Contractors who inspect large sewers need a tethered pipe inspection crawler on a large-pipe carriage. It drives a camera and lights down the pipe, so that nobody has to enter. They buy it to run with the reels and surface units they already own. A flooded or stuck machine stops a whole crew, so this is a premium product: cost matters less than sealing, recovery and repair.

It works in sewage, over silt and broken joints. The operator must be able to:

- follow a joint round the pipe without unwinding
- look behind the machine
- find the machine from the street
- learn of a leak before water does harm

It is lowered on a rope. The depot must be able to change a damaged carriage without opening the sealed electronics.

The maker is a machine shop that mills and turns. It cannot repay moulds or casting patterns at this volume, and one fitter builds each machine with hand tools and a small press.

| Need | Target or limit |
|---|---|
| Volume | 100 a year |
| Pipe bore | 700 to 1,500 mm |
| Lens on the pipe's axis | in bores of 800 to 1,000 mm |
| Length without tether, camera lowered | 700 mm at most |
| Width | 480 mm at most |
| Clear height under the middle 140 mm | 160 mm at least |
| Mass, for two people | 35 kg at most |
| Speed | 25 m/min at least |
| Pull on the tether, level pipe | 170 N at least |
| View to each side of straight ahead | 110° at least |
| Light | 1,700 lm at least |
| Supply | 120 V DC; 250 W running, 420 W peak |
| Existing tether | 200 m, 7 mm thick, eight-pole plug M20 × 1.5 |
| Recovery by tether | 4.4 kN, its breaking load |
| Protection | IP68, 5 m of water |
| Street locator | 512 Hz |

---

**What the pipe asks**

Four cases size the machine:

- Pulling: 170 N at a 110 mm wheel radius is 18.7 N m, or 9.4 N m a side.
- One wheel carrying the whole machine: 30 kg × 9.81 = 294 N.
- Recovery: 4.4 kN through the tail, at any angle from level to upright.
- Water: 5 m is 0.5 bar outside.

**Decisions**

1. **A narrow body high on geared arms.** With the axles in the body, 30 mm above its underside, a clear height of 160 mm needs wheels of 380 mm. Two in line are 760 mm long, over the limit. Motors in the wheels would put four sealed motors and their cables in the silt. I keep 220 × 60 mm pneumatic tyres and bring the drive down inside two arms. The wheelbase is 340 mm and the track 372 mm.

2. **One motor a side, steering by speed difference.** Each 24 V, 80 W gear motor gives 6 N m at 92 rpm. A 15:30 bevel pair makes that 12 N m at 46 rpm before losses, and I rate a side at 11 N m. Gears of 32, 50 and 32 teeth reach both axles, and three gears of 43 teeth run down each leg, both at 1:1. Turning on the spot drags the tyres sideways: 4 × 0.6 × 74 N × 0.17 m = 30 N m. That is 81 N a side, or 8.9 N m.

3. **Limit the pull before the machine rears.** I estimate that a snagged tether lifts the nose at 245 N. The controller holds both sides together to 22 N m forward, which is 200 N at the tyres, and cuts forward drive at 35° nose up.

4. **Wheel shafts of 15 mm in two 6002 bearings.** With 294 N on one wheel, 66.5 mm outside the outer bearing, the shaft bends with 294 × 66.5 / 331 = 59 MPa. The bearings are 23 mm apart, so the outer one carries 294 × 89.5 / 23 = 1.14 kN, against a static rating of 2.85 kN. Side drag at a grip of 0.6 raises these to 118 MPa and 1.99 kN; fatigue at the keyways has yet to be worked out. The shafts are heat-treated 420 stainless.

5. **Arms that come off outside the seals.** Each arm slides onto two bosses and is drawn up by two M8 bolts. A tang and slot join the shafts, and the body keeps its own lip seals. The arm spacers are 0.1 mm short, so the 40 mm standoffs always seat first. A bent steel plate ties the arms under the body, with shims to take up its bending error.

6. **Two gas-filled spaces.** Body and camera are filled with nitrogen to 1.5 and 1 bar, each with its own pressure sensor. Gas then leaks out before water comes in, and the operator sees the pressure fall. Potting would also keep water out, but would end repair. The arms are packed with grease, with two seals in tandem at each wheel.

7. **Parallel links for the lens height.** A single arm would tilt the camera as it rises, and a mast needs a long sliding seal. Links of 210 mm swing from 2.8° to 73° and raise the lens from 315 to 506 mm above the wheels' floor. The camera, lamp and carrier, about 2.4 kg, need 2.4 × 9.81 × 0.21 = 4.9 N m plus the links' own weight. The worm drive is rated at 14 N m. The worm's lead angle is atan(1.25/15) = 4.8°, so it holds without a brake only above a friction of 0.08; if it sinks in a test drive, add one.

8. **A camera that turns without end.** A twelve-way slip ring lies on the rotation axis, which has two 6902 bearings. The swivel goes 125° each way to a stop pin. Mud of 0.1 kg on the window, 23 mm out, needs only 0.023 N m. The drives give 0.55 N m in rotation and 0.47 N m in swivel, and the rest is for the head's own imbalance, seals and dirt. Slip clutches at the pinions protect the gearheads from knocks.

9. **A hinged tail that carries the tether's load.** The tongue turns on a hollow 16 mm pin, and the tether's cores pass through it. At 4.4 kN the tongue bears with 4,400 / (16 × 9.8) = 28 MPa. A fixed tail would bend the tether sharply when the machine is pulled upward.

**Making a hundred a year**

- Body, top cover, arms, lift housing, fork and camera head are milled from 6061 and anodised. Castings would need patterns and still need every seat machined. Milling asks for round inside corners and seats reached from few sides.
- Each wall of a gear train has its pin holes and bearing seats bored in one set-up, to 0.04 and 0.05 mm, so any cover fits any body.
- Side covers are milled from 304, because threads and seal seats must survive repeated arm changes.
- Rims, standoffs, hubs and shafts are turned. Drive gears are hobbed from 16MnCr5 and case-hardened.
- Bottom cover, fork covers, shims and the cross plate start as laser-cut sheet.
- Bought: motors, bevel gears, worm wheel, bearings, seals, tyres, converter, slip ring, cameras, 512 Hz sonde and connectors.

**Power and leads**

A 500 W converter makes 24 V. All loads at their peak take 15.9 A of its 21 A. The motors lie below a 5 mm deck and the boards above it, with a cable window at each end. The camera's lead is clipped along one upper link and rolls in a loop at its foot.

**Assembly and service**

1. Press the idler pins into the body; fit the geared shafts and side covers.
2. From below, fit the bevel wheels and the motors with their brackets.
3. Fit rear camera, valve, sonde and tail, then close the bottom.
4. Fit converter and boards; close the top.
5. Plug in the lift drive, screw it on, and hang carrier and camera in the links.
6. Bolt on the finished arms, then the cross plate and shims.
7. Fit the wheels, fill both gas spaces and test for leaks.

A carriage change undoes two M8 and two M6 bolts an arm. A tyre comes off after six screws of the rim's outer ring.

**Check against the brief**

- Volume: no moulds or patterns; hours for 100 a year and cost not worked out here.
- Bore 700 to 1,500 mm: met for size; at 700 mm the lowered lamp's top is 442 mm above the invert.
- Lens on the axis, 800 to 1,000 mm: met. The wheels touch about 205 mm out, where the wall has risen 56 and 44 mm and the tyre's crown 3 mm, so the machine stands 53 and 41 mm higher. The lens then spans 368 to 559 mm and 356 to 547 mm above the invert.
- Length: met, about 635 mm of 700 at worst. Width: met, 432 mm of 480.
- Clear height: met, 185 mm under the cross plate against 160.
- Mass: about 30 kg estimated; to be weighed.
- Speed: met, 46 rpm × 0.69 m = 32 m/min against 25.
- Pull: the drive gives 200 N, but 170 N needs a grip of 170 / 294 = 0.58. To be tested on wet concrete; if it slips, ballast to 35 kg lowers that to 0.50.
- View: met, 125° each way against 110°, with endless rotation.
- Light: about 2,000 lm expected; to be tested.
- Supply: peak is 15.9 × 24 = 382 W before converter losses. Running is about 228 W (8.35 A at 24 V and 2.3 A at 12 V), which leaves 22 W for losses. Both limits ask 91% of the converters; with less, the motors' current must be cut. To be tested.
- Tether and plug: met; drag at 200 m to be tested. The owned surface units' pin order, CAN and video must be asked of the buyer.
- Recovery: the hinge is sized for 4.4 kN, where its pin bends with 215 MPa against a yield of 500; to be proved by a pull test.
- IP68 at 5 m: to be tested, above all the arms, which hold no gas.
- Leak warning: body and camera have it; the arms need a water sensor, which isn't in the model yet.
- Locator: met, with a 512 Hz sonde in a plastic pod; its range to the street is to be tested.
- Carriage change: met; the body's room stays closed.

**Weak spots still open**

- In a 1,500 mm pipe the lens stays about 220 mm below the axis.
- A raised tail hides part of the rear view; the rear camera must move aside.
- The 420 shafts resist sewage less well than 17-4PH would; wheel shafts and tail pin must change to it.
- The tether's cores bend on an estimated 6.5 mm radius with the tail upright; to be cycled.
- Over its wheels the machine is 560 × 432 mm, so it must be tipped to pass a 600 mm round manhole. Its one lowering eye, for 140 kg, sits near the middle; a second is needed at one end.

**Rolling free on a slope**

There is no parking brake. With its motors' leads open, the machine would roll on a slope until the tether held it, and 30 kg might by then have hit someone or gone down an open manhole. So each motor has a changeover relay on the drive board. With power, it joins the motor to its bridge; when power fails, it drops out and shorts the motor's leads, and the motor brakes its two wheels. The relays' coils lie on the converter's side of a diode, so that a rolling motor can't hold them in.

Shorted motors slow the machine but don't lock it, and they make a tow without power harder. On the level, at a grip of 0.6, the tyres slide at 0.6 × 294 = 176 N, and the tether's drag comes on top. Before release, the creep that remains on a steep slope, the pull of a tow, and the surge through the contacts when power fails at full speed must be measured. If the creep is unsafe, the motors need spring-applied brakes.

design.py (build123d, millimetres) builds the pieces and their assembly, and ends with product, the parts list, where each made piece names the folder of its shop programs. Its other words: bodies: what moves as one, the first standing still; joins: how the copies of a body hold; joints: a tree, each at 0 in the pose drawn; stops: copies that meet at the end of a range; loops: pins that close a linkage; couples: gears, screws, belts and cables; rolls: how it runs on the floor; cables: drawn only; order: each copy with the way it comes from, and how far; show: about six seconds of the product at work; along: threaded on before the wire is fixed; yearly: how many are made in a year; spec: the ratings, loads, sizes and flows of such a product; drives: what moves each axis; tools: tool points with their payload; tolerances: datums, sizes and fits that matter, by piece. Part 1 of 5:

FILE: design.py
"""Tethered pipe inspection crawler on a large-pipe carriage. x is to its right, y ahead, z up."""

import math

from build123d import *


def polar(radius, angle):
    return radius * math.cos(math.radians(angle)), radius * math.sin(math.radians(angle))


def corners(x, y):
    return [(x, y), (-x, y), (-x, -y), (x, -y)]


# Threads, fits and seals
PITCH = {2: 0.4, 2.5: 0.45, 3: 0.5, 4: 0.7, 5: 0.8, 6: 1, 8: 1.25}
CLEAR = {2: 2.4, 2.5: 2.9, 3: 3.4, 4: 4.5, 5: 5.5, 6: 6.6, 8: 9}
CAP_HEAD = {2: 3.8, 2.5: 4.5, 3: 5.5, 4: 7, 5: 8.5, 6: 10, 8: 13}  # ISO 4762
PAN_HEAD = {2: (4, 1.6), 3: (5.6, 2.4)}  # ISO 7045: diameter, height
BUTTON_HEAD = (7.6, 2.2)  # ISO 7380 M4
SUNK_HEAD = 2.24  # ISO 10642: head over thread
POINT = 140  # angle of the drills
LEAD, EDGE, SEAL_CONE = 0.5, 0.3, (1, 2.5)  # lead-in of bores, broken edge of turned steps, rise and length of a seal's lead-in (DIN 3760)
SLIP, BOND = 0.05, 0.03  # play of a spigot and of a bonded seat
GRIP, N7, K5 = 0.03, 0.02, {8: 0.008, 12: 0.01, 15: 0.011, 17: 0.011}  # interference of a press fit, of a needle cup, and of a bearing's inner ring by bore
H7, END_PLAY, RELIEF = 0.01, 0.1, 0.04  # the drive's standing outer rings slide in their seats, with end play; beyond a journal the shaft is so much smaller, so that the ring passes
PIN_PLAY, PIN_PLACE, SEAT_PLACE = 0.06, 0.04, 0.05  # play of an idler pin's free end, which takes up its holes' zones of position; the zone of a bearing's seat
BACKLASH = 0.06  # in modules, off each gear
CORD, CORD_W, CORD_DEEP, CORD_OFF = 2, 2.7, 1.5, 2.6  # cover seal, its groove, and the groove's middle from the opening
THIN, THIN_W, THIN_DEEP, THIN_OFF = 1.5, 2, 1.15, 2.3  # the same for small covers
SPIGOT_D, SPIGOT_L, SPIGOT_GROOVE, WIRE_D = 14, 6, 11.6, 9  # sealed wire spigots
SPIGOT_O_RING, CAP_O_RING, NOSE_O_RING, TRUNNION_O_RING = (11.5, THIN), (21.5, THIN), (53.5, CORD), (8.5, THIN)  # bore, cord
GLUE, WASHERS = 0.2, {5: (5.3, 10, 1), 6: (6.4, 12, 1.6)}  # room for glue round a window; ISO 7089
B708, B6002, B6701, B6803, B6901, B6902, B16002 = (8, 22, 7), (15, 32, 9), (12, 18, 4), (17, 26, 5), (12, 24, 6), (15, 28, 7), (15, 32, 8)  # bore, outside, width
AXLE_SEAL, INPUT_SEAL, WHEEL_SEAL, LIFT_SEAL, NOSE_SEAL = (12, 22, 7), (20, 30, 7), (15, 26, 7), (17, 26, 5), (20, 26, 4)  # DIN 3760
HK0808, HK1012, NEEDLE, NEEDLES, CUP_WALL = (8, 12, 8), (10, 14, 12), 1.5, {8: 15, 10: 18}, 0.5
KEYS = {8: (2, 1.2, 1), 12: (4, 2.5, 1.8), 15: (5, 3, 2.3)}  # DIN 6885 by shaft: width, depth in the shaft, depth in the hub
CLIPS = {12: (11.5, 1, 3.3, 1.8), 15: (14.3, 1, 3.6, 2.2), 34: (32.3, 1.5, 5.4, 3.8)}  # DIN 471 by shaft: groove, thickness, lug, back
BORE_CLIP = (29.4, 1.2, 4.8, 2.9)  # DIN 472 for a bore of 28

# Wheels; z of their pieces runs outward
TYRE_D, TYRE_W, TYRE_WALL, TRACK = 220, 60, 7, 372
TREAD_BLOCKS, TREAD_DEEP, TREAD_GROOVE, TREAD_RIBS = 56, 3, 2.4, (5, 15)
RIM_D, RIM_W, RIM_FLANGE, FLANGE_T, RIM_BORE, RIM_WEB, RIM_RECESS = 100, 42, 120, 5, 82, 7, 1.5  # seat of a 2.50-4 tyre
RIM_X = TRACK / 2 - RIM_W / 2 - FLANGE_T
RIM_L = FLANGE_T + RIM_W
RING_BORE, RING_PILOT, VALVE_SLOT, VALVE_R = 76, 2, 9, 25  # the bent valve ends at that radius, where an air chuck of 25 clears the ring
RING_SCREWS = [polar((RIM_D + RIM_BORE) / 4, 30 + 60 * k) for k in range(6)]
HUB_D, HUB_L = 42, 29
HUB_X = RIM_X + RIM_RECESS - HUB_L
HUB_SCREWS, WHEEL_SCREW = corners(11, 11), (6, 9)  # the last: thread, and how far it enters the shaft

# Drop arms; u runs along the crawler, v up from the body axles
ARM_MODULE, ARM_TEETH, ARM_FACE = 1.5, 43, 12
ARM_STEP = ARM_MODULE * ARM_TEETH
AXLE_Y, LEG_SLOPE, ARM_R, FOOT_R = 100, 57, 40, 18
ARM_X, ARM_T, ARM_COVER_T, ARM_ROOM, ARM_BOSS = 90, 30, 11, 14, 12
ARM_FLOOR = ARM_X + ARM_COVER_T  # the joint of cover and case
CASE_T = ARM_T - ARM_COVER_T
SEAL_NOSE, LABYRINTH = (34, WHEEL_SEAL[2]), 0.5  # the boss carries a second seal under the hub's skirt; the gap between them is packed with grease
BRIDGE_TOP, BRIDGE_LOW, DIP_R, ARCH_R = -8, -58, 12, 40
ARM_POCKET_R, ARM_WAIST_R, CLIP_RECESS = 34.5, 10, (26, 2.5)
BRIDGE_POCKET = (76, 28, 8)  # length, height, corner
ARM_PIN, ARM_PIN_IN = (10, 24), 3  # idler pin, and its depth in the case


def leg(end, along, across=0):
    """A place on the leg at that end of the arm, measured down from the body axle."""
    (c, s) = polar(1, LEG_SLOPE)
    return end * (AXLE_Y + along * c + across * s), -along * s + across * c


ENDS = (1, -1)
ARM_SCREWS = [leg(e, a * ARM_STEP, t * 32) for e in ENDS for a in (0.5, 1.5) for t in ENDS] + [leg(e, 2 * ARM_STEP + 30, t * 30) for e in ENDS for t in ENDS]
ARM_PORTS, PORT_PLUG = [(leg(e, 2 * ARM_STEP)[0], leg(e, 2 * ARM_STEP)[1] - 29) for e in ENDS], (8, 8)  # DIN 906 M8 x 1 at the bottom of each gear room, to test, drain and grease it
AXLE_Z = TYRE_D / 2 - leg(1, 2 * ARM_STEP)[1]
STANDOFF_D, STANDOFF_SPIGOT = 40, 34
STANDOFF_O_RING, STANDOFF_GROOVE, STANDOFF_SINK = (31.5, THIN), (31.6, 2), (48, 4.2)  # groove: floor, from the shoulder; sink: for the circlip
PLATE_T, PLATE_BEND, PLATE_TIP, PLATE_WIDE = 3.42, 3.5, (32, 150), (76, 85)  # the cross plate's corners in plan
PLATE_BOLTS = [(e * 50, -47.5) for e in ENDS]
PLATE_SINK, PLATE_HOLE = (11, 6.5), 7
SHIM, SHIM_T = (130, 20), 0.76  # each is chosen from sheets of 0.3 to 1.21 to fill the gap that the bent plate leaves
PLATE_X = ARM_X - SHIM_T
ARM_BOLTS, ARM_BOLT, ARM_BOLT_SINK = [(e * 50, -18) for e in ENDS], (8, 60), (14, 8.5)  # they draw each arm to the body with 2 x 12 kN
SPACER_D, SPACER_SPIGOT, SPACER_DRAW = 22, (14, 7), 0.1  # the spacers are so much short, so that the standoffs seat first
CLOSE_LENGTH = 0.03  # plus or minus, on standoff, spacer and the spacer's boss
BOSS_O_RING, BOSS_GROOVE = (29.5, THIN), (32.35, 2.5)  # it keeps the greased coupling dry; groove: floor, from the mouth

# Body; its origin lies midway between the four axles
BODY_X, BODY_Y, BELLY, ROOF = 42, 164, -30, 50
FACET_X, FACET_Y, CHIN_X, CHIN_Z, CHIN_BACK, CHIN_STEP = 20, 152, 11, -10, 6, 1.2  # the faceted and undercut ends
ROOM_X, ROOM_Y, ROOM_R, DECK_LOW, DECK_TOP = 24, 148, 8.5, 24, 29  # motors below the deck, boards above
DECK_WINDOW_Y, DECK_WINDOW = 139, (36, 15)
HATCH_X, HATCH_Y, HATCH_R, HATCH_T = 37, 155.5, 9, 4  # the bottom cover
HATCH_SCREWS = corners(31.8, 22) + corners(31.8, 122)
GEAR_FLOOR, SIDE_MODULE, AXLE_TEETH, IDLER_TEETH, SIDE_FACE = 32, 1.25, 32, 50, 8
IDLER_UP = math.sqrt((SIDE_MODULE * (AXLE_TEETH + IDLER_TEETH) / 2) ** 2 - (AXLE_Y / 2) ** 2)
SIDE_SHAFTS = [(-AXLE_Y, 0), (0, 0), (AXLE_Y, 0)]
SIDE_IDLERS = [(e * AXLE_Y / 2, IDLER_UP) for e in ENDS]
AXLE_POCKET_R, IDLER_POCKET_R, SIDE_WAIST_R, SHOULDER_D, SIDE_PIN = 22.3, 33.3, 6, 20, (8, 22)
SIDE_PIN_IN, DRIFT_D = 6.5, 5  # an idler pin stands on a shoulder in the body, over a hole for the drift, and the side cover shuts it in
SIDE_T, SIDE_Y, SIDE_R, SIDE_BOSS, SIDE_LIP, COUPLING_ROOM, DRIVE_BOSS_D = 8, 140, 6, 13, (16, 1.5), (24, 6), 36
SIDE_SCREWS = [(e * u, v) for e in ENDS for u, v in ((78, -21), (131, -16), (112, 36))] + [(0, 36)]
TOP_T, TOP_OVER, TOP_EDGE = 7, (4, 3), 1
TOP_SCREWS = [(e * 35, y) for e in ENDS for y in (100, 142)]
TOP_WINDOW = (26, -106, 5, 7)  # width, from, to, corner; it leaves the lift motor's socket open to the fingers
REAR_CAMERA_AT, VALVE_AT, SONDE_AT = (-12, 40), (0, 40), (0, 12)  # x, z on the end faces
REAR_CAMERA = [(12, 18), (15, 3)]
REAR_WINDOW, REAR_LEDS, FILL_THREAD = 6, (5.3, 6, 2.4), (8, 8)  # the LEDs' circle, count and size; the fill valves' M8 x 1
SONDE = [(12, 12), (18, 6), (22, 64)]  # its coil lies in the plastic pod, clear of the metal
EYE_Y, EYE_THREAD, EYE_COLLAR, EYE_RING = 52, (8, 13), (20, 6), (20, 36)  # for the lowering rope, DIN 580
EYE_BOSS_D, EYE_BOSS_H = 24, 13  # it seats the DIN 580 collar, and its blind thread stays out of the sealed room

# Traction drive
MOTOR_OFF, MOTOR_FACE, BRACKET_Y, BRACKET_LOW = 2, 40, 25, 21  # the bracket also carries the pinion's own bearing
BRACKET_SCREWS = [(e * 20, y) for e in ENDS for y in (BRACKET_Y + 3.5, MOTOR_FACE - 3.5)]
DRIVE_MOTOR = dict(d=42, gear=45, can=(40, 49), encoder=(28, 6), boss=(25, 2.5), shaft=(8, 24), key=(14.5, 16), holes=corners(*polar(17.5, 45)), thread=(4, 9))
BEVEL_MODULE, BEVEL_FACE, PINION_TEETH, CROWN_TEETH = 1.5, 8.5, 15, 30
PINION_HUB, PINION_BACK, CROWN_HUB, CROWN_SCREW = 17, 33, 28, 18  # the hubs' diameters; back and screw are lengths from the cones' apex
TANG_T, TANG_FROM, TANG_TO, TANG_LEAD, TANG_PLAY = 8, 57.5, 68, 1.5, 0.1  # the bosses guide the arm 3 before the tangs meet
COLLAR, FLOAT = 1, 0.2  # of shafts and gears, against the bearings' inner rings; end play of a keyed gear
DRIVE_SHAFT_X, DRIVE_BEARING_X, DRIVE_GEAR_X, COVER_BEARING_X, DRIVE_SHOULDER_D = 9, 25, 33.5, 53, 29
JOURNAL_X, DRIVE_COLLAR_X = GEAR_FLOOR - B6901[2], DRIVE_BEARING_X + B16002[2]
DRIVE_SHAFT = [(15, DRIVE_COLLAR_X - DRIVE_SHAFT_X), (19, DRIVE_GEAR_X - DRIVE_COLLAR_X), (15, COVER_BEARING_X + B6902[2] - DRIVE_GEAR_X - 0.5)]  # diameter, length
DRIVE_GEAR = [(SIDE_MODULE * (AXLE_TEETH + 2), SIDE_FACE), (25, 10), (19, COVER_BEARING_X - DRIVE_GEAR_X - SIDE_FACE - 10 - FLOAT)]
BODY_AXLE = [(12, B6901[2]), (15, COLLAR), (12, BODY_X + B6901[2] - GEAR_FLOOR - COLLAR), (12 - RELIEF, TANG_TO - BODY_X - B6901[2])]
SIDE_KEY_X, CROWN_KEY_X, DRIVE_KEY_X, SHORT_KEYSEAT, CROWN_KEY, DRIVE_KEY = 37.5, 17.5, 43, 12, 14, 18
STANDOFF_X, INPUT_BEARING_X, INPUT_X, SLOT_DEEP = BODY_X + SIDE_T, 79, 58, 10.5
INPUT_CLIP_X = ARM_FLOOR + COLLAR + ARM_FACE
INPUT_SHAFT = [(22, 12.5), (INPUT_SEAL[0], INPUT_BEARING_X - INPUT_X - 12.5), (15, INPUT_CLIP_X + 2.3 - INPUT_BEARING_X)]
WHEEL_SHAFT_X, WHEEL_TRACK_X = ARM_FLOOR - B6002[2], ARM_FLOOR + ARM_ROOM + B6002[2]
WHEEL_SHAFT = [(15, B6002[2]), (19, COLLAR), (15, WHEEL_TRACK_X - ARM_FLOOR - COLLAR), (15 - RELIEF, HUB_X + HUB_L - WHEEL_TRACK_X)]
AXLE_SEAL_X, INPUT_SEAL_X, WHEEL_SEAL_X = STANDOFF_X + SIDE_BOSS - COUPLING_ROOM[1] - SIDE_LIP[1], INPUT_BEARING_X - 0.5, ARM_X + ARM_T + ARM_BOSS - WHEEL_SEAL[2]  # their closed faces
INPUT_KEY_X, WHEEL_KEY_X, HUB_KEY_X, ARM_KEYSEAT, HUB_KEY = ARM_FLOOR + 5.5, ARM_FLOOR + 8, HUB_X + SEAL_NOSE[1] + 9, 13, 14
STANDOFF = [(STANDOFF_D, ARM_X - STANDOFF_X), (STANDOFF_SPIGOT + GRIP, ARM_COVER_T)]
AXLE_SEAT, INPUT_SEAT, WHEEL_SEAT, DRIVE_SEAT = ((outside + H7, width) for _, outside, width in (B6901, B6902, B6002, B16002))
STANDOFF_BORE = [(INPUT_SEAL[1], INPUT_SEAL_X - STANDOFF_X), (INPUT_SEAT[0], INPUT_SEAT[1] + 0.5), (24, ARM_FLOOR - INPUT_BEARING_X - 2 * B6902[2]), INPUT_SEAT]
STANDOFF_RING_X, STANDOFF_CLIP_X = ARM_X + STANDOFF_GROOVE[1], ARM_FLOOR - STANDOFF_SINK[1]

# Electrics in the body
BOARD_W, BOARD_T, BOARD_R, BOARD_POST = 44, 1.6, 2, 6
DRIVE_BOARD_Y, DRIVE_BOARD_L, DRIVE_BOARD_HOLES = 5, 88, [(e * 18, y) for e in ENDS for y in (-27, 39)]
CONTROL_BOARD_Y, CONTROL_BOARD_L, CONTROL_BOARD_HOLES, PLUG_NOTCH = 91, 80, corners(18, 35), (13, 22)  # the notch gives room to the right motor's plug
CONVERTER_Y, CONVERTER, CONVERTER_HOLES = -98, (40, 66, 14), corners(16, 29)
DRIVE_PLUGS = {"supply": (-14, -DRIVE_BOARD_L / 2), "left motor": (-1, -DRIVE_BOARD_L / 2), "right motor": (7, DRIVE_BOARD_L / 2), "bus": (-8, 33), "lift motor": (-2, -22)}  # the sockets' mouths
CONTROL_PLUGS = {"bus": (-6, -31), "tether": (7, -16), "head": (-10.5, -11), "rear camera": (-16, -24), "sonde": (-8, 39)}
PLUG_PEG = (3, 5.28)  # Micro-Fit 3.0: the peg's hole, and its distance from the mouth
CAMERA_PLUGS = {"head": (0, 0), "slip ring": (0, 0), "lamp": (0, 9), "motor": (15, -1), "index": (17, -2)}
RESISTOR_AT, RESISTOR, RESISTOR_SCREW, RESISTOR_LEGS = (13.5, -51), (16, 21, 5), -4.5, [(e * 5.45, 16) for e in ENDS]  # TO-247, on the deck as its heat sink
EARTH_AT, TERMINAL = (-19.5, -50), (6, 0.8, 12)  # ring terminal: width, thickness, reach
MOTOR_RELAYS, MOTOR_RELAY = [(-6, 0), (-6, 16)], (14, 13, 10.5)  # on the drive board, clear of the leads above it
LUG_T, POST_STUD, POST_FLATS, LEG_HOLE = 3, 6, 5.5, 1.5

# Tail; z of its pieces runs aft. The knuckle's tongue turns on a hollow pin between the seat's cheeks, and the tether's cores lie loose in that pin.
# At the tether's breaking load of 4.4 kN the pin bears with 16 MPa in the cheeks and 28 in the tongue, and bends with 215 MPa at its window, against a yield of 500.
TAIL_Z, TAIL_ANGLE, TAIL_SWING, TAIL_FLANGE, TAIL_PIVOT = 15, 20, 90, (40, 5), 26
TAIL_SCREWS, TAIL_PILOT = corners(5, 15.6), (8, 6)
CLEVIS_W, TONGUE_W, TONGUE_H, CHEEK_GAP, CHEEK_R, CHEEK_LEAD = 32, 12, 24, 0.1, 4, (0.8, 30)  # the last: width and angle of the O-rings' lead-in
CLEVIS_FLOOR, CLEVIS_END = TAIL_PIVOT - TONGUE_H / 2 - CHEEK_GAP, TAIL_PIVOT + TONGUE_H / 2  # the tongue stops on this floor at both ends of its swing
TAIL_WAY, TAIL_WAY_X = 6, 10.5  # the cores' way, and its place in the right cheek
LINER_BORE, LINER_GAP, KNUCKLE_LINER, SEAT_LINER = 5, 0.2, 11, 35  # the cores slide in these tubes, which end so far from the pin
TAIL_CORES, TAIL_LAY, TAIL_BEND, TAIL_BOW = 5, 1.4, 10, 7  # finely stranded, PTFE; the radius of their circle, of their bends in the pin, and of their bow in the body
TAIL_PIN_D, TAIL_PIN_HEAD, TAIL_PIN_FLAT, TAIL_PIN_WINDOW, TAIL_PIN_DEEP = 16, (24, 3), 11, 2, 30.5  # the head's flat clocks it; flat and window from the axis
TAIL_PIN_MOUTH, TAIL_PIN_HOLE = 8, 7.5  # window and hole are wider than the liners, so that the cores pass clear of their edges
TAIL_PIN, TAIL_PIN_TURN = [(TAIL_PIN_D - SLIP, CLEVIS_W + CHEEK_GAP), TAIL_PIN_HEAD], 180 - TAIL_SWING / 2
TAIL_CAP, TAIL_CAP_PITCH, TAIL_CAP_RELIEF, TAIL_CAP_KEY = [(22, 3), (12, 6.5)], 1, (10.5, 2), (5, 3.5)  # the last: the hexagon socket
TAIL_O_RING, TAIL_RECESS, SEAT_O_RING, SEAT_RECESS = (TAIL_PIN_D, THIN), (TAIL_PIN_D + 2 * THIN_W, 1.1), (7, THIN), (10.5, THIN_DEEP)  # face seals
KNUCKLE, KNUCKLE_ROOT = [(32, 38), (28, 24)], 16
KNUCKLE_BORE = [(TAIL_WAY, 19), (12, 7), (SPIGOT_D, SPIGOT_L), (18.5, 6.5), (20, 11.5)]  # from the pin: cores, their solder joints, the socket's seal and collar, the plug
SOCKET, SOCKET_SCREW, SOCKET_SCREW_Z = [(SPIGOT_D - SLIP, SPIGOT_L), (18.4, 6)], (3, 6), 35  # the screw enters the collar, to key and hold it
PLUG_NOSE, PLUG_PITCH, PLUG_IN = (13.9, 3), 1.5, 9
PLUG = [(25, 14), (22, 18), (14, 8), (10, 14)]

# Lift; y and z from the body's origin
LINK_L, LINK_W, LINK_T, LINK_ANGLE = 210, 20, 8.8, 5
LOWER_PIVOT, UPPER_PIVOT = (-85, 74), (-98, 100)
LOWER_FRONT, UPPER_FRONT = [(y + polar(LINK_L, LINK_ANGLE)[0], z + polar(LINK_L, LINK_ANGLE)[1]) for y, z in (LOWER_PIVOT, UPPER_PIVOT)]
LIFT_BASE, LIFT_TOP, LIFT_REAR, LIFT_FRONT, LIFT_X, LIFT_R = ROOF + TOP_T, 118, -138, 32, 22, 4
FOOT_X, FOOT_T, FOOT_TO, FOOT_EDGE_Z, FOOT_TOP_Z, FOOT_FILLET, FOOT_SWEEP = 41, 4, -110, 73, 90, 6.5, 10
LIFT_SCREWS = [(e * 35, y) for e in ENDS for y in (-120, 10)]
CAVE_X, CAVE_NARROW, CAVE_FROM, CAVE_STEP, CAVE_TO, CAVE_TOP = 15, 10, -109, -68, 25, 114
WEB_FROM, WEB_TO, WEB_LOW, WORM_BUSH = -65, -54, 80, (10, 14, 8)  # the web across the cave, with the worm's second bearing
# At 14 N m the throated wheel's flanks bear 340 MPa of the 520 allowed; the tolerance ring slips at 25 N m, 60% of what the teeth's roots bear.
WORM_MODULE, WORM_PITCH_D, WORM_TEETH, WORM_FACE, WORM_HUB, WORM_HUB_L = 1.25, 15, 28, 10, 30, 2 * CAVE_NARROW - 0.4
TOLERANCE_RING = (20, 22, 18)
WORM_LEAD, WORM_CENTRES = math.pi * WORM_MODULE, (WORM_PITCH_D + WORM_TEETH * WORM_MODULE) / 2
WORM_Z = LOWER_PIVOT[1] + WORM_CENTRES
WORM_DRAW, WORM_END_SCREW = 0.3, (5, 6.7)  # the journal is so much shorter than its two bearings; thread, and how far it enters
WORM = [(B708[0], 2 * B708[2] - WORM_DRAW), (11.5, 18), (WORM_PITCH_D + 2 * WORM_MODULE, 18), (11.5, 7), (WORM_BUSH[0] - 0.04, 20)]
WORM_GAP = WORM_LEAD / 2 - 2.5 * WORM_MODULE * math.tan(math.radians(20)) + 0.15  # at the root
CAP_D, CAP_T, CAP_THREAD, CAP_PITCH, CAP_MOUTH, CAP_DEEP, CAP_PINS = 28, 2, 24, 1.5, 2.4, 12, 8
WORM_Y = LIFT_REAR + CAP_DEEP + WORM_DRAW
WORM_START = LOWER_PIVOT[0] - WORM_Y - LINK_ANGLE / 360 * WORM_TEETH * WORM_LEAD  # the groove's middle on the wheel's side
CAP = [(CAP_D, CAP_T), (CAP_THREAD, 7.5), (21.6, CAP_DEEP - 7.5)]
CAP_GROOVE, CAP_GROOVE_W, CAP_HOLLOW = 21.7, 2.15, (18, 7)
CAP_LOCK_R, CAP_LOCK_ANGLES = 16.3, (45, 135)  # two screws' heads lock the cap
CAP_NOTCHES, CAP_NOTCH_D = 12, 5.7
LIFT_MOTOR = dict(d=28, gear=30, can=(27.6, 31), encoder=(22, 5), boss=(16, 2), shaft=(6, 10), tang=(4, 8), holes=corners(7.8, 7.8), thread=(3, 6))
LIFT_MOTOR_FACE, LIFT_BRACKET_T, LIFT_BRACKET_W, LIFT_BRACKET_FOOT, LIFT_PILOT = -46, 5, 25, 13, (WORM_BUSH[1] - SLIP, 5)  # the pilot enters the bush's bore
LIFT_BRACKET_SCREWS = [(e * 7, (WEB_FROM + WEB_TO) / 2) for e in ENDS]
BUSH = (8, 10, 9.5, 15, 1)  # bore, outside, length, flange, its thickness
LIFT_BEARING_X, LIFT_SHOULDER, LINK_X = 11, 23, LIFT_X + BUSH[4] + 0.1
LIFT_SHAFT = [(12, LINK_T + 3.3), (B6803[0], LINK_X - LIFT_BEARING_X), (TOLERANCE_RING[0], 2 * LIFT_BEARING_X), (B6803[0], LINK_X - LIFT_BEARING_X), (12, LINK_T + 3.3)]
PIVOT_SCREW = [(6, 8.4), (4.6, 2.6), (BUSH[0] - 0.03, 10), (13, 5.5)]  # ISO 7379
PIVOT_IN, HEAD_LEAD, CLIP_HOLES, CLIP_REACH, CLIP_T = 11, 5, (70, 125), 7.5, 0.8  # the lead's clips lie along the upper link, so far from its ends that the lead flexes on 3.5 diameters or more
SOCKET_THREAD, SOCKET_IN, SOCKET_REACH, SOCKET_HIGH = 10, 7, 16, (7.2, 19)  # the head lead's connectors
COVER_SOCKET, CARRIER_SOCKET = (6, 82), (130, 110)  # x, y; y, z

# Carrier and lamp
CAMERA_Z, CARRIER_FRONT, CARRIER_L, CARRIER_LOW, CARRIER_TOP, CARRIER_R, CARRIER_BROW = 105, 140, 42, -32, 33, 2, 4
REST, REST_STUD = (15, 8), (4, 8)  # the buffer on which the lowered lift stops
BARREL_SCREWS, BARREL_SINK = corners(8, 24), (8, 3)
LAMP_W, LAMP_H, LAMP_L, LAMP_FRONT, LAMP_CORNER, LAMP_R, BEZEL_T = 72, 31, 60, 162, 13, 4, 5
LAMP_SCREW_X, LAMP_SCREW_Y, LAMP_SINK, LAMP_WIRE, LAMP_RING = 14, 120, (9.5, 8.5), 7.5, 10  # the lamp's plug passes the wire way
LED_PITCH, LAMP_POCKET, LAMP_WIRE_Z, LAMP_GLASS, LAMP_APERTURE = 19.5, (19, 12.5), -6, (17, 2), 14
HEAT_PAD_T, LAMP_WAY_Z = 0.5, -5.5
LENS_H = LAMP_POCKET[1] - HEAT_PAD_T - BOARD_T
BEZEL_SCREWS, LAMP_BOARD_HOLES = corners(31, 10.5), [(e * LED_PITCH / 2, 5) for e in ENDS]

# Camera; z of the round pieces runs ahead from the carrier
BARREL_D, BARREL_L, BARREL_BORE, BARREL_BACK, BARREL_MOUTH = 64, 89, 57, 11, (58.5, 9.5)  # the O-ring passes the screw holes in the mouth untouched
NOSE_FROM, NOSE_TO, NOSE_GROOVE, NOSE_SCREW_Z, NOSE_SCREW_ANGLES = 72, 97, 53.8, 84.5, (30, 150, 270)
NOSE_BORE = [(B6902[1], 3.4 + 2 * B6902[2]), (NOSE_SEAL[1], NOSE_SEAL[2] + SEAL_CONE[1]), (22, 1.1)]
NOSE_BEARING_Z, NOSE_GROOVE_Z = NOSE_FROM + 3.4, NOSE_FROM + 2
NOSE_CLIP = (NOSE_BEARING_Z - BORE_CLIP[1] - 0.3, BORE_CLIP[1] + 0.3)  # its groove: z, width
POSTS, SHORT_POST, LONG_POST, MOTOR_PLATE_D, MOTOR_PLATE_T = [polar(22, 90 + 120 * k) for k in range(3)], 12, 30, 56, 3
MOTOR_PLATE_Z = NOSE_FROM - SHORT_POST - MOTOR_PLATE_T
CAMERA_MOTOR = dict(d=16, gear=17, can=(15.8, 17), encoder=(14, 4), boss=(6, 1), shaft=(3, 8), flat=(2.5, 6), holes=[(6, 0), (-6, 0)], thread=(2, 3.5))
SMALL_MODULE, SMALL_PINION, ROTATION_TEETH, SWIVEL_TEETH, SMALL_FACE = 0.8, 17, 33, 30, 4
ROTATION_MOTOR = (0, -SMALL_MODULE * (SMALL_PINION + ROTATION_TEETH) / 2)
ROTATION_Z = MOTOR_PLATE_Z + CAMERA_MOTOR["shaft"][1] - SMALL_FACE
ROTATION_CLIP_Z, SPIRAL_WALL, AIR_HOLE = NOSE_BEARING_Z - CLIPS[15][1], 1.4, 2  # the clip's groove holds the head with 3 kN; the hole lets the barrel's air into shaft, fork and head
# Each pinion slips on its hub at 0.5 N m, under the 0.6 that its gearhead bears for a moment.
CLUTCH_RING, PINION_BOSS, PINION_LIP = (6, 7.5, SMALL_FACE), (9, 0.8), 0.6
CLUTCH_HUB = [(CLUTCH_RING[0], PINION_BOSS[1] + SMALL_FACE), (PINION_BOSS[0], 0.7)]
DESICCANT, DESICCANT_AT = (12, 18), polar(19, 30)
ROTATION_GEAR = [(SMALL_MODULE * (ROTATION_TEETH + 2), SMALL_FACE), (22, 6.7), (18, ROTATION_CLIP_Z - ROTATION_Z - SMALL_FACE - 6.7)]
ROTATION_SHAFT = [(15, NOSE_BEARING_Z + 2 * B6902[2] - ROTATION_Z), (NOSE_SEAL[0], 8.1), (44, 5), (SPIGOT_D - SLIP, SPIGOT_L)]
ROTATION_SCREW, ROTATION_FLAT, FORK_BOLTS = 7.5, (7, 6), corners(8, 16)
INDEX_MAGNET, INDEX_AT, INDEX_SWITCH = (3, 2), (-17, 0), (4, 13)  # they give the endless axis its zero; the last: thread, length
SLIP_RING, SLIP_RING_SCREWS = (12.4, 18, 22, 2, 10), [(8.7, 0), (-8.7, 0)]  # can, its length, flange, its thickness, rotor's length
ROTOR_SLEEVE, SLEEVE_GRIP = (5, WIRE_D, 5), 0.2  # rubber; it turns the slip ring's rotor, and pulls out of the shaft with it
CAMERA_BOARD_D, CAMERA_BOARD_NOTCH = 54, 18
FORK_Y = CARRIER_FRONT + ROTATION_Z + sum(length for _, length in ROTATION_SHAFT[:3])
FORK_X, FORK_R, FORK_GAP, FORK_BASE, FORK_FLOOR, FORK_COVER_T, FORK_CORNER = 35, 25, 21, 36.5, 29, 3, 4
FORK_WIRE, FORK_MOTOR, FORK_POCKET = (11, 8), 25, (18.5, 13.5)  # y and diameter of the wire way; y of the motor; y and radius of the pocket's end
FORK_IDLER = FORK_MOTOR + SMALL_MODULE * (SMALL_PINION + SWIVEL_TEETH) / 2
SWIVEL_Y = FORK_IDLER + SMALL_MODULE * SWIVEL_TEETH
FORK_SCREWS = [(y, e * z) for y, z in ((8, 19.5), (SWIVEL_Y + 14, 14)) for e in ENDS]
IDLER_PIN, TRUNNION_GROOVE, TRUNNION_BORE, SWIVEL_SEAT, SWIVEL_RELIEF = (4, 10), 8.6, 6, (B6701[1] - N7 / 2, B6701[2]), (15.5, 0.4)
SWIVEL_RANGE, STOP_PIN, STOP_PIN_R, STOP_LUG, PIN_IN = 125, (3, 8), 12, (26, 1.5), 5.5  # the lug on the wire trunnion meets the pin at both ends
HEAD_X, HEAD_R, HEAD_FACE, HEAD_POCKET, HEAD_WELL, HEAD_BEZEL_H = 20.7, 29, 18, (28, 8, 5), (24, 38), 40  # the module's seat; width and depth of the room behind it
HEAD_GLASS, HEAD_APERTURE, LED_GLASS, LED_APERTURE, HEAD_LEDS = (16, 2), 13, (7, 2), 5, corners(9.5, 9.5)  # each LED has a window of its own
MODULE_BODY, SMALL_PLUG = (16, 22, 30), (12, 8, 3.5)
HEAD_SCREWS = corners(17, 16.5)
TRUNNION_X, TRUNNION_SCREW_X, TRUNNION_SPOT, TRUNNION_SCREW = HEAD_WELL[0] / 2 + 0.2, 16.3, (4.1, 0.6), (4, 10)
TRUNNION = [(9 - BOND, HEAD_X - TRUNNION_X), (11, FORK_FLOOR - B6701[2] - HEAD_X), B6701[::2], (13.5, COLLAR)]  # seats of head, O-ring and bearing


# ---- Features that many pieces share

def stations(steps, start=0):
    """Steps (diameter, length) laid end to end: (diameter, from, to)."""
    out = []
    for d, length in steps:
        out.append((d, start, start + length))
        start += length
    return out


def contour(steps, start=0, edge=EDGE, inside=False, ends=(True, True), cones=()):
    """The line (radius, z) along turned steps, outside or inside, with the outer corners chamfered. cones: the corners (step, 0 or 1) that a seal passes."""
    rows, way, line = stations(steps, start), -1 if inside else 1, []
    for k, (d, z0, z1) in enumerate(rows):
        before = way * (d - rows[k - 1][0]) / 2 if k else 9 * ends[0]
        after = way * (d - rows[k + 1][0]) / 2 if k + 1 < len(rows) else 9 * ends[1]
        for end, rise, z, inward in ((0, before, z0, 1), (1, after, z1, -1)):
            across = along = min(edge, 0.4 * rise, 0.3 * (z1 - z0))
            if (k, end) in cones:
                across, along = (size * min(1, rise / SEAL_CONE[0]) for size in SEAL_CONE)
            line += [(d / 2 - way * across, z), (d / 2, z + inward * along)][::inward] if across > RELIEF else [(d / 2, z)]
    return list(dict.fromkeys(line))


class Round(BasePartObject):
    """A line (radius, z), closed along the axis and turned about it."""

    def __init__(self, line, mode=Mode.ADD):
        line = [(0, line[0][1])] * (line[0][0] > 0) + list(line) + [(0, line[-1][1])] * (line[-1][0] > 0)
        super().__init__(Solid.revolve(Face(Wire.make_polygon([(r, 0, z) for r, z in line])), 360, Axis.Z), mode=mode)


class Turned(Round):
    def __init__(self, steps, start=0, edge=EDGE):
        super().__init__(contour(steps, start, edge))


class Bored(Round):
    def __init__(self, steps, start=0, edge=LEAD, ends=(True, True)):
        super().__init__(contour(steps, start, edge, True, ends), Mode.SUBTRACT)


class Groove(BasePartObject):
    """A turned groove with its floor at diameter d."""

    def __init__(self, d, z, width, to):
        ring = Face(Wire.make_polygon([(d / 2, 0, z), (to / 2, 0, z), (to / 2, 0, z + width), (d / 2, 0, z + width)]))
        super().__init__(Solid.revolve(ring, 360, Axis.Z), mode=Mode.SUBTRACT)


def tip(d):
    return d / 2 / math.tan(math.radians(POINT / 2))


def tap_depths(d, screw, pitch=None):
    """Depth of the thread and of its core hole for a screw that enters so far."""
    pitch = pitch or PITCH[d]
    return round(screw + 1.5 * pitch + 0.1, 1), round(screw + 3 * pitch + 0.3, 1)


class Tapped(Round):
    """A blind thread, down from its place, for a screw that enters so far."""

    def __init__(self, d, screw, pitch=None):
        core, (thread, hole) = d - (pitch or PITCH[d]), tap_depths(d, screw, pitch)
        super().__init__([(d / 2, 0), (d / 2, -thread), (core / 2, -thread), (core / 2, -hole), (0, -hole - tip(core))], Mode.SUBTRACT)


class Drilled(Round):
    """A hole down from its place; a blind one ends in the drill's point."""

    def __init__(self, d, depth, blind=False, lead=0):
        mouth = [(d / 2 + lead, 0), (d / 2, -lead)] if lead else [(d / 2, 0)]
        super().__init__([*mouth, (d / 2, -depth)] + [(0, -depth - tip(d))] * blind, Mode.SUBTRACT)


class Sunk(Round):
    """Clearance hole and countersink for an ISO 10642 screw."""

    def __init__(self, d, depth):
        head, hole = SUNK_HEAD * d / 2, CLEAR[d] / 2
        super().__init__([(head, 0), (hole, hole - head), (hole, -depth)], Mode.SUBTRACT)


class Seat(Round):
    """Bored steps (diameter, depth) down from their place, with a lead-in."""

    def __init__(self, *steps):
        line = [point for d, z0, z1 in stations(steps) for point in ((d / 2, -z0), (d / 2, -z1))]
        super().__init__([(line[0][0] + LEAD, 0), (line[0][0], -LEAD), *line[1:]], Mode.SUBTRACT)


class Keyseat(BasePartObject):
    """A closed DIN 6885 keyway on the +x side of a shaft, with its middle at z."""

    def __init__(self, shaft, z, length):
        width, deep, _ = KEYS[shaft]
        flat = (length - width) / 2
        slot = Face(Wire([Edge.make_line((0, -width / 2, -flat), (0, -width / 2, flat)), Edge.make_three_point_arc((0, -width / 2, flat), (0, 0, length / 2), (0, width / 2, flat)),
                          Edge.make_line((0, width / 2, flat), (0, width / 2, -flat)), Edge.make_three_point_arc((0, width / 2, -flat), (0, 0, -length / 2), (0, -width / 2, -flat))]))
        super().__init__(Solid.extrude(Pos(shaft / 2 - deep, 0, z) * slot, (deep + 3, 0, 0)), mode=Mode.SUBTRACT)


class Keyway(BasePartObject):
    """A DIN 6885 keyway right through a hub, on its +x side."""

    def __init__(self, shaft, z0, z1):
        width, _, deep = KEYS[shaft]
        super().__init__(Solid.make_box(shaft / 2 + deep, width, z1 - z0, Plane((0, -width / 2, z0))), mode=Mode.SUBTRACT)


class Slot(BasePartObject):
    """A slot for a tang, down from its place and right across along y, with a lead-in."""

    def __init__(self, tang, depth, lead, across):
        half = (tang + TANG_PLAY) / 2
        side = [(half + lead, 0), (half, -lead), (half, -depth)]
        section = Face(Wire.make_polygon([(e * x, -across / 2, z) for e in ENDS for x, z in side[::e]]))
        super().__init__(Solid.extrude(section, (0, across, 0)), mode=Mode.SUBTRACT)


def flank(module, count):
    """Radius and half angle of an involute tooth at its root, and at the foot, middle and tip of its flank."""
    pitch = module * count / 2
    base, involute = pitch * math.cos(math.radians(20)), lambda a: math.tan(a) - a
    half = lambda r: math.degrees((math.pi / 2 - BACKLASH) / count + involute(math.radians(20)) - involute(math.acos(base / r)))
    foot = max(base + 0.01, pitch - 0.9 * module)
    return [(pitch - 1.25 * module, 180 / count)] + [(r, half(r)) for r in (foot, (foot + pitch + module) / 2 - 0.15 * module, pitch + module)]


def teeth(module, count):
    """The face of a spur gear, 20 degrees, with a tooth on +x."""
    root, foot, middle, top = flank(module, count)
    edges = []
    for turn in (360 * k / count for k in range(count)):
        arcs = (((foot, -1), (middle, -1), (top, -1)), ((top, -1), (top, 0), (top, 1)), ((top, 1), (middle, 1), (foot, 1)))
        edges += [Edge.make_three_point_arc(*(polar(r, turn + way * a) for (r, a), way in arc)) for arc in arcs]
        edges.append(Edge.make_three_point_arc(polar(foot[0], turn + foot[1]), polar(root[0], turn + root[1]), polar(foot[0], turn + 2 * root[1] - foot[1])))
    return Face(Wire(edges))


def meshed(turn, count, toward, other):
    """The turn of a gear that meshes, in the direction 'toward', with one that stands at 'turn'."""
    return toward + 180 - (turn - toward) * count / other + 180 / other


def lobes(circles, waist, grow=0):
    """The outline round a chain of circles (x, y, radius), with rounded waists; grow moves it outward."""
    ring, necks, edges = circles + circles[-2:0:-1], [], []
    for (x0, y0, r0), (x1, y1, r1) in zip(ring, ring[1:] + ring[:1]):
        a, b = Vector(x0, y0), Vector(x1, y1)
        span, way = (b - a).length, (b - a).normalized()
        along = ((r0 + waist) ** 2 - (r1 + waist) ** 2 + span**2) / (2 * span)
        centre = a + way * along + Vector(way.Y, -way.X) * math.sqrt((r0 + waist) ** 2 - along**2)
        p, q = ((c - centre).normalized() for c in (a, b))
        necks.append([centre + v * (waist - grow) for v in (p, (p + q).normalized(), q)])
    for (x, y, r), before, neck in zip(ring, necks[-1:] + necks, necks):
        a, b = (math.degrees(math.atan2(p.Y - y, p.X - x)) for p in (before[2], neck[0]))
        edges += [Edge.make_three_point_arc(before[2], Vector(x, y) + Vector(polar(r + grow, a + (b - a) % 360 / 2)), neck[0]), Edge.make_three_point_arc(*neck)]
    return Wire(edges)


def oblong(x0, x1, y0, y1, radius, grow=0):
    """A rectangle's outline with round corners; grow moves it outward."""
    centres, edges = [(x1 - radius, y1 - radius), (x0 + radius, y1 - radius), (x0 + radius, y0 + radius), (x1 - radius, y0 + radius)], []
    for k, centre in enumerate(centres):
        arc = [Vector(centre) + Vector(polar(radius + grow, 90 * k + a)) for a in (0, 45, 90)]
        ahead = Vector(centres[(k + 1) % 4]) + Vector(polar(radius + grow, 90 * k + 90))
        edges += [Edge.make_three_point_arc(*arc)] + ([Edge.make_line(arc[2], ahead)] if (ahead - arc[2]).length > 1e-6 else [])
    return Wire(edges)


def band(outline, off, width):
    """The face of a seal's groove, whose middle lies 'off' outside an opening."""
    return Face(outline(off + width / 2), [outline(off - width / 2)])


def facing(way, *points):
    """Places whose z points that way: for holes, and for the screws that go into them."""
    across = (0, 1, 0) if way[0] else (1, 0, 0)
    return [Plane(point, across, way).location for point in points]


UP, DOWN, AHEAD, AFT, RIGHT, LEFT = (0, 0, 1), (0, 0, -1), (0, 1, 0), (0, -1, 0), (1, 0, 0), (-1, 0, 0)
SIDE_PLANES = [Plane.YZ, Plane((0, 0, 0), AFT, LEFT)]  # right, left: u, v and outward
FRONT_PLANE = Plane((0, 0, 0), LEFT, AHEAD)
BASE = (Align.CENTER, Align.CENTER, Align.MIN)


# The openings that are sealed, each grown by any distance
def room_outline(grow=0):
    return oblong(-ROOM_X, ROOM_X, -ROOM_Y, ROOM_Y, ROOM_R, grow)


def side_outline(grow=0):
    return lobes(sorted([(u, v, AXLE_POCKET_R) for u, v in SIDE_SHAFTS] + [(u, v, IDLER_POCKET_R) for u, v in SIDE_IDLERS]), SIDE_WAIST_R, grow)


def leg_outline(grow=0, end=1):
    return lobes([(*leg(end, k * ARM_STEP), ARM_POCKET_R) for k in range(3)], ARM_WAIST_R, grow)


def lift_outline(grow=0):
    return oblong(-CAVE_X, CAVE_X, CAVE_FROM, CAVE_TO, ROOM_R, grow)


def lamp_outline(grow=0):
    r = LAMP_POCKET[0] / 2
    return oblong(-LED_PITCH - r, LED_PITCH + r, -r, r, r, grow)


def fork_outline(grow=0):
    y, r = FORK_POCKET
    return oblong(y - r, SWIVEL_Y + r, -r, r, r, grow)


def head_outline(grow=0):
    half = HEAD_POCKET[0] / 2
    return oblong(-half, half, -half, half, HEAD_POCKET[2], grow)


# ---- Body

def body_plan(over_x=0, over_y=0):
    x, y, facet_x, facet_y = BODY_X + over_x, BODY_Y + over_y, FACET_X + over_x / 2, FACET_Y + over_y / 2
    half = [(facet_x, -y), (x, -facet_y), (x, facet_y), (facet_x, y)]
    return Face(Wire.make_polygon(half + [(-a, -b) for a, b in half]))

def make_body():
    with BuildPart() as body:
        extrude(Pos(0, 0, BELLY) * body_plan(), ROOF - BELLY, dir=UP)
        with BuildSketch(Plane.XY.offset(BELLY)):  # the chins' crease runs on across the facets
            Polygon((FACET_X - CHIN_STEP * (BODY_X - FACET_X) / (BODY_Y - FACET_Y), BODY_Y), (BODY_X, FACET_Y - CHIN_STEP), (BODY_X, BODY_Y), align=None)
            mirror(about=Plane.YZ)
            mirror(about=Plane.XZ)
        extrude(amount=CHIN_Z - BELLY, dir=UP, mode=Mode.SUBTRACT)
        for plane in SIDE_PLANES:
            with BuildSketch(plane.offset(CHIN_X)):
                Polygon((BODY_Y, CHIN_Z), (BODY_Y - CHIN_BACK, BELLY), (BODY_Y, BELLY), align=None)
                mirror(about=Plane.YZ)
            extrude(amount=BODY_X, dir=plane.z_dir, mode=Mode.SUBTRACT)
            # gear room, bearing seats and idler pin holes
            extrude(plane.offset(GEAR_FLOOR) * Face(side_outline()), BODY_X, dir=plane.z_dir, mode=Mode.SUBTRACT)
            with Locations(plane.offset(GEAR_FLOOR)):
                Seat((DRIVE_SEAT[0], GEAR_FLOOR - DRIVE_BEARING_X), (DRIVE_SHOULDER_D, DRIVE_BEARING_X - ROOM_X))
                with Locations(*SIDE_SHAFTS[::2]):
                    Seat(AXLE_SEAT, (SHOULDER_D, JOURNAL_X - ROOM_X))
                with Locations(*SIDE_IDLERS):
                    Seat((SIDE_PIN[0] - GRIP, SIDE_PIN_IN), (DRIFT_D, GEAR_FLOOR - SIDE_PIN_IN - ROOM_X))
            with Locations(plane.offset(BODY_X)), Locations(*SIDE_SCREWS):
                Tapped(4, 8)
        # motor room with its hatch, board room, and a cable window at each end of the deck
        extrude(Pos(0, 0, DECK_LOW) * Face(room_outline()), DECK_LOW - BELLY, dir=DOWN, mode=Mode.SUBTRACT)
        extrude(Pos(0, 0, BELLY) * Face(oblong(-HATCH_X, HATCH_X, -HATCH_Y, HATCH_Y, HATCH_R)), HATCH_T, dir=UP, mode=Mode.SUBTRACT)
        extrude(Pos(0, 0, DECK_TOP) * Face(room_outline()), ROOF - DECK_TOP, dir=UP, mode=Mode.SUBTRACT)
        with BuildSketch(Plane.XY.offset(DECK_LOW)):
            with Locations(*[(0, e * DECK_WINDOW_Y) for e in ENDS]):
                SlotOverall(*DECK_WINDOW)
        extrude(amount=DECK_TOP - DECK_LOW, mode=Mode.SUBTRACT)
        with Locations((0, 0, DECK_TOP)):
            with Locations(*[(e * x, e * y) for e in ENDS for x, y in BRACKET_SCREWS]):
                Drilled(4, DECK_TOP - DECK_LOW)  # M4
            for y, holes in ((DRIVE_BOARD_Y, DRIVE_BOARD_HOLES), (CONTROL_BOARD_Y, CONTROL_BOARD_HOLES), (CONVERTER_Y, CONVERTER_HOLES)):
                with Locations((0, y)), Locations(*holes):
                    Drilled(3, DECK_TOP - DECK_LOW)  # M3
            with Locations(EARTH_AT, (RESISTOR_AT[0], RESISTOR_AT[1] + RESISTOR_SCREW)):
                Drilled(3, DECK_TOP - DECK_LOW)  # M3
        with Locations(*facing(DOWN, *[(x, y, BELLY + HATCH_T) for x, y in HATCH_SCREWS])):
            Tapped(3, 6)
        with Locations((0, 0, ROOF)), Locations(*TOP_SCREWS, *LIFT_SCREWS):
            Tapped(4, 9)
        # ends: tail, rear camera and sonde M12 x 1, fill valve M8 x 1
        with Locations(*facing(AFT, (0, -BODY_Y, TAIL_Z))):
            Drilled(TAIL_PILOT[0], TAIL_PILOT[1] + 1.5, blind=True, lead=LEAD)
            with Locations((TAIL_WAY_X, 0)):
                Drilled(TAIL_WAY, BODY_Y - ROOM_Y)
            with Locations(*TAIL_SCREWS):
                Tapped(4, 7)
        with Locations(*facing(AFT, (REAR_CAMERA_AT[0], -BODY_Y, REAR_CAMERA_AT[1]))):
            Drilled(12, BODY_Y - ROOM_Y + 2)
        with Locations(*facing(AHEAD, (VALVE_AT[0], BODY_Y, VALVE_AT[1]))):
            Drilled(FILL_THREAD[0], BODY_Y - ROOM_Y)
        with Locations(*facing(AHEAD, (SONDE_AT[0], BODY_Y, SONDE_AT[1]))):
            Drilled(SONDE[0][0], BODY_Y - ROOM_Y)
    return body.part


def make_side_cover():
    with BuildPart() as cover:
        extrude(Face(oblong(-SIDE_Y, SIDE_Y, BELLY, ROOF - EDGE, SIDE_R)), SIDE_T, dir=UP)
        with Locations(*[(e * AXLE_Y, 0, SIDE_T) for e in ENDS]):
            Cylinder((INPUT_SEAL[1] - SLIP) / 2, SIDE_BOSS, align=BASE)  # carries the standoff
        with Locations((0, 0, SIDE_T)):
            Cylinder(DRIVE_BOSS_D / 2, SIDE_BOSS, align=BASE)
            with Locations(*ARM_BOLTS):
                Cylinder(SPACER_D / 2, SIDE_BOSS, align=BASE)
        chamfer(cover.edges().group_by(Axis.Z)[-1], LEAD)
        extrude(band(side_outline, CORD_OFF, CORD_W), CORD_DEEP, dir=UP, mode=Mode.SUBTRACT)
        with Locations(*facing(DOWN, *[(e * AXLE_Y, 0, 0) for e in ENDS])):
            Seat((AXLE_SEAT[0], AXLE_SEAT[1] + END_PLAY), (AXLE_SEAL[1], AXLE_SEAL_X - BODY_X - AXLE_SEAT[1] - END_PLAY), SIDE_LIP)
        with Locations(*facing(DOWN, (0, 0, 0))):
            Seat((INPUT_SEAT[0], COVER_BEARING_X + B6902[2] + END_PLAY - BODY_X), (24, 0.5))
        with Locations((0, 0, SIDE_T + SIDE_BOSS)):
            with Locations(*SIDE_SHAFTS[::2]):
                Seat(COUPLING_ROOM)
            with Locations(*ARM_BOLTS):
                Tapped(ARM_BOLT[0], ARM_BOLT[1] + ARM_BOLT_SINK[1] - (ARM_X + ARM_T - STANDOFF_X - SIDE_BOSS))
        with Locations(*facing(DOWN, *SIDE_IDLERS)):
            Seat((SIDE_PIN[0] + PIN_PLAY, SIDE_T - 2))
        with Locations((0, 0, SIDE_T)), Locations(*SIDE_SCREWS):
            Sunk(4, SIDE_T)
    return cover.part


def make_top_cover():
    width, y0, y1, radius = TOP_WINDOW
    with BuildPart() as cover:
        extrude(body_plan(*TOP_OVER), TOP_T, dir=UP)
        chamfer(cover.edges().group_by(Axis.Z)[-1], TOP_EDGE)
        with Locations((0, EYE_Y, TOP_T)):
            Cylinder(EYE_BOSS_D / 2, EYE_BOSS_H, align=BASE)
        chamfer(cover.edges().group_by(Axis.Z)[-1], TOP_EDGE)
        extrude(band(room_outline, CORD_OFF, CORD_W), CORD_DEEP, dir=UP, mode=Mode.SUBTRACT)
        extrude(Face(oblong(-width / 2, width / 2, y0, y1, radius)), TOP_T, dir=UP, mode=Mode.SUBTRACT)
        with Locations((0, 0, TOP_T)):
            with Locations(*TOP_SCREWS):
                Sunk(4, TOP_T)
            with Locations(*LIFT_SCREWS):
                Drilled(CLEAR[4], TOP_T)
            with Locations((0, EYE_Y, EYE_BOSS_H)):
                Tapped(*EYE_THREAD)
            with Locations(COVER_SOCKET):
                Drilled(SOCKET_THREAD, TOP_T)  # M10 x 1
    return cover.part


def make_bottom_cover():
    with BuildPart() as cover:
        extrude(Face(oblong(-HATCH_X, HATCH_X, -HATCH_Y, HATCH_Y, HATCH_R, -0.2)), HATCH_T, dir=UP)
        extrude(Pos(0, 0, HATCH_T) * band(room_outline, CORD_OFF, CORD_W), CORD_DEEP, dir=DOWN, mode=Mode.SUBTRACT)
        with Locations(*facing(DOWN, *HATCH_SCREWS)):
            Sunk(3, HATCH_T)
    return cover.part


def make_motor_bracket():
    """Its origin is on the pinion's side; y points down."""
    thick = MOTOR_FACE - BRACKET_Y
    with BuildPart() as bracket:
        extrude(Face(oblong(0.1 - ROOM_X, ROOM_X - 0.1, -DECK_LOW, BRACKET_LOW, 1)), thick, dir=UP)
        with Locations(*facing(DOWN, (MOTOR_OFF, 0, 0))):
            Seat(INPUT_SEAT, (DRIVE_MOTOR["boss"][0], thick - INPUT_SEAT[1]))
            with Locations(*DRIVE_MOTOR["holes"]):
                Drilled(CLEAR[4], thick)
        with Locations(*facing(AHEAD, *[(x, BRACKET_LOW, y - BRACKET_Y) for x, y in BRACKET_SCREWS])):
            Drilled(CLEAR[4], BRACKET_LOW + DECK_LOW)
    return bracket.part


# ---- Shafts and gears

AXLE_LINE, INPUT_LINE, WHEEL_LINE = contour(BODY_AXLE, cones=[(3, 1)]), contour(INPUT_SHAFT, cones=[(1, 1)]), contour(WHEEL_SHAFT, cones=[(3, 1)])


def make_drive_shaft():
    with BuildPart() as shaft:
        Turned(DRIVE_SHAFT)
        for x, length in ((CROWN_KEY_X, CROWN_KEY), (DRIVE_KEY_X, DRIVE_KEY)):
            Keyseat(15, x - DRIVE_SHAFT_X, length)
    return shaft.part


def make_body_axle():
    half, root, end = TANG_T / 2, TANG_FROM - JOURNAL_X, TANG_TO - JOURNAL_X
    with BuildPart() as axle:
        Round(AXLE_LINE)
        Keyseat(12, SIDE_KEY_X - JOURNAL_X, SHORT_KEYSEAT)
        with BuildSketch(Plane.XZ):  # a fitting sleeve covers the tang while the seal goes on
            Polygon((half, root), (TANG_T, root), (TANG_T, end), (half - TANG_LEAD, end), (half, end - TANG_LEAD), align=None)
            mirror(about=Plane.YZ)
        extrude(amount=TANG_T, both=True, mode=Mode.SUBTRACT)
    return axle.part


def make_input_shaft():
    with BuildPart() as shaft:
        Round(INPUT_LINE)
        Groove(CLIPS[15][0], INPUT_CLIP_X - INPUT_X, CLIPS[15][1] + 0.1, 16)
        Keyseat(15, INPUT_KEY_X - INPUT_X, ARM_KEYSEAT)
        with Locations(*facing(DOWN, (0, 0, 0))):
            Slot(TANG_T, SLOT_DEEP, TANG_LEAD, 2 * INPUT_SHAFT[0][0])
    return shaft.part


def make_wheel_shaft():
    with BuildPart() as shaft:
        Round(WHEEL_LINE)
        for x, length in ((WHEEL_KEY_X, ARM_KEYSEAT), (HUB_KEY_X, HUB_KEY)):
            Keyseat(15, x - WHEEL_SHAFT_X, length)
        with Locations((0, 0, stations(WHEEL_SHAFT)[-1][2])):
            Tapped(*WHEEL_SCREW)
    return shaft.part


def keyed_gear(module, count, face, bore, boss):
    length = face + COLLAR - FLOAT
    with BuildPart() as gear:
        extrude(teeth(module, count), face, dir=UP)
        Cylinder(boss / 2, length, align=BASE)
        Bored([(bore + BOND, length)], edge=EDGE)
        Keyway(bore, 0, length)
    return gear.part


def idler_gear(module, count, face, bore, boss, proud):
    with BuildPart() as gear:
        extrude(teeth(module, count), face, dir=UP)
        with Locations((0, 0, -proud)):
            Cylinder(boss / 2, face + 2 * proud, align=BASE)
        Bored([(bore, face + 2 * proud)], -proud, EDGE)
    return gear.part


AXLE_GEAR = (SIDE_MODULE, AXLE_TEETH, SIDE_FACE, 12, 15)  # module, teeth, face, bore, boss
ARM_GEAR = (ARM_MODULE, ARM_TEETH, ARM_FACE, 15, 19)
BODY_IDLER = (SIDE_MODULE, IDLER_TEETH, SIDE_FACE, HK0808[1] - N7, 18, COLLAR - 0.1)  # and how far the bosses stand out
ARM_IDLER = (ARM_MODULE, ARM_TEETH, ARM_FACE, HK1012[1] - N7, 22, COLLAR - 0.1)
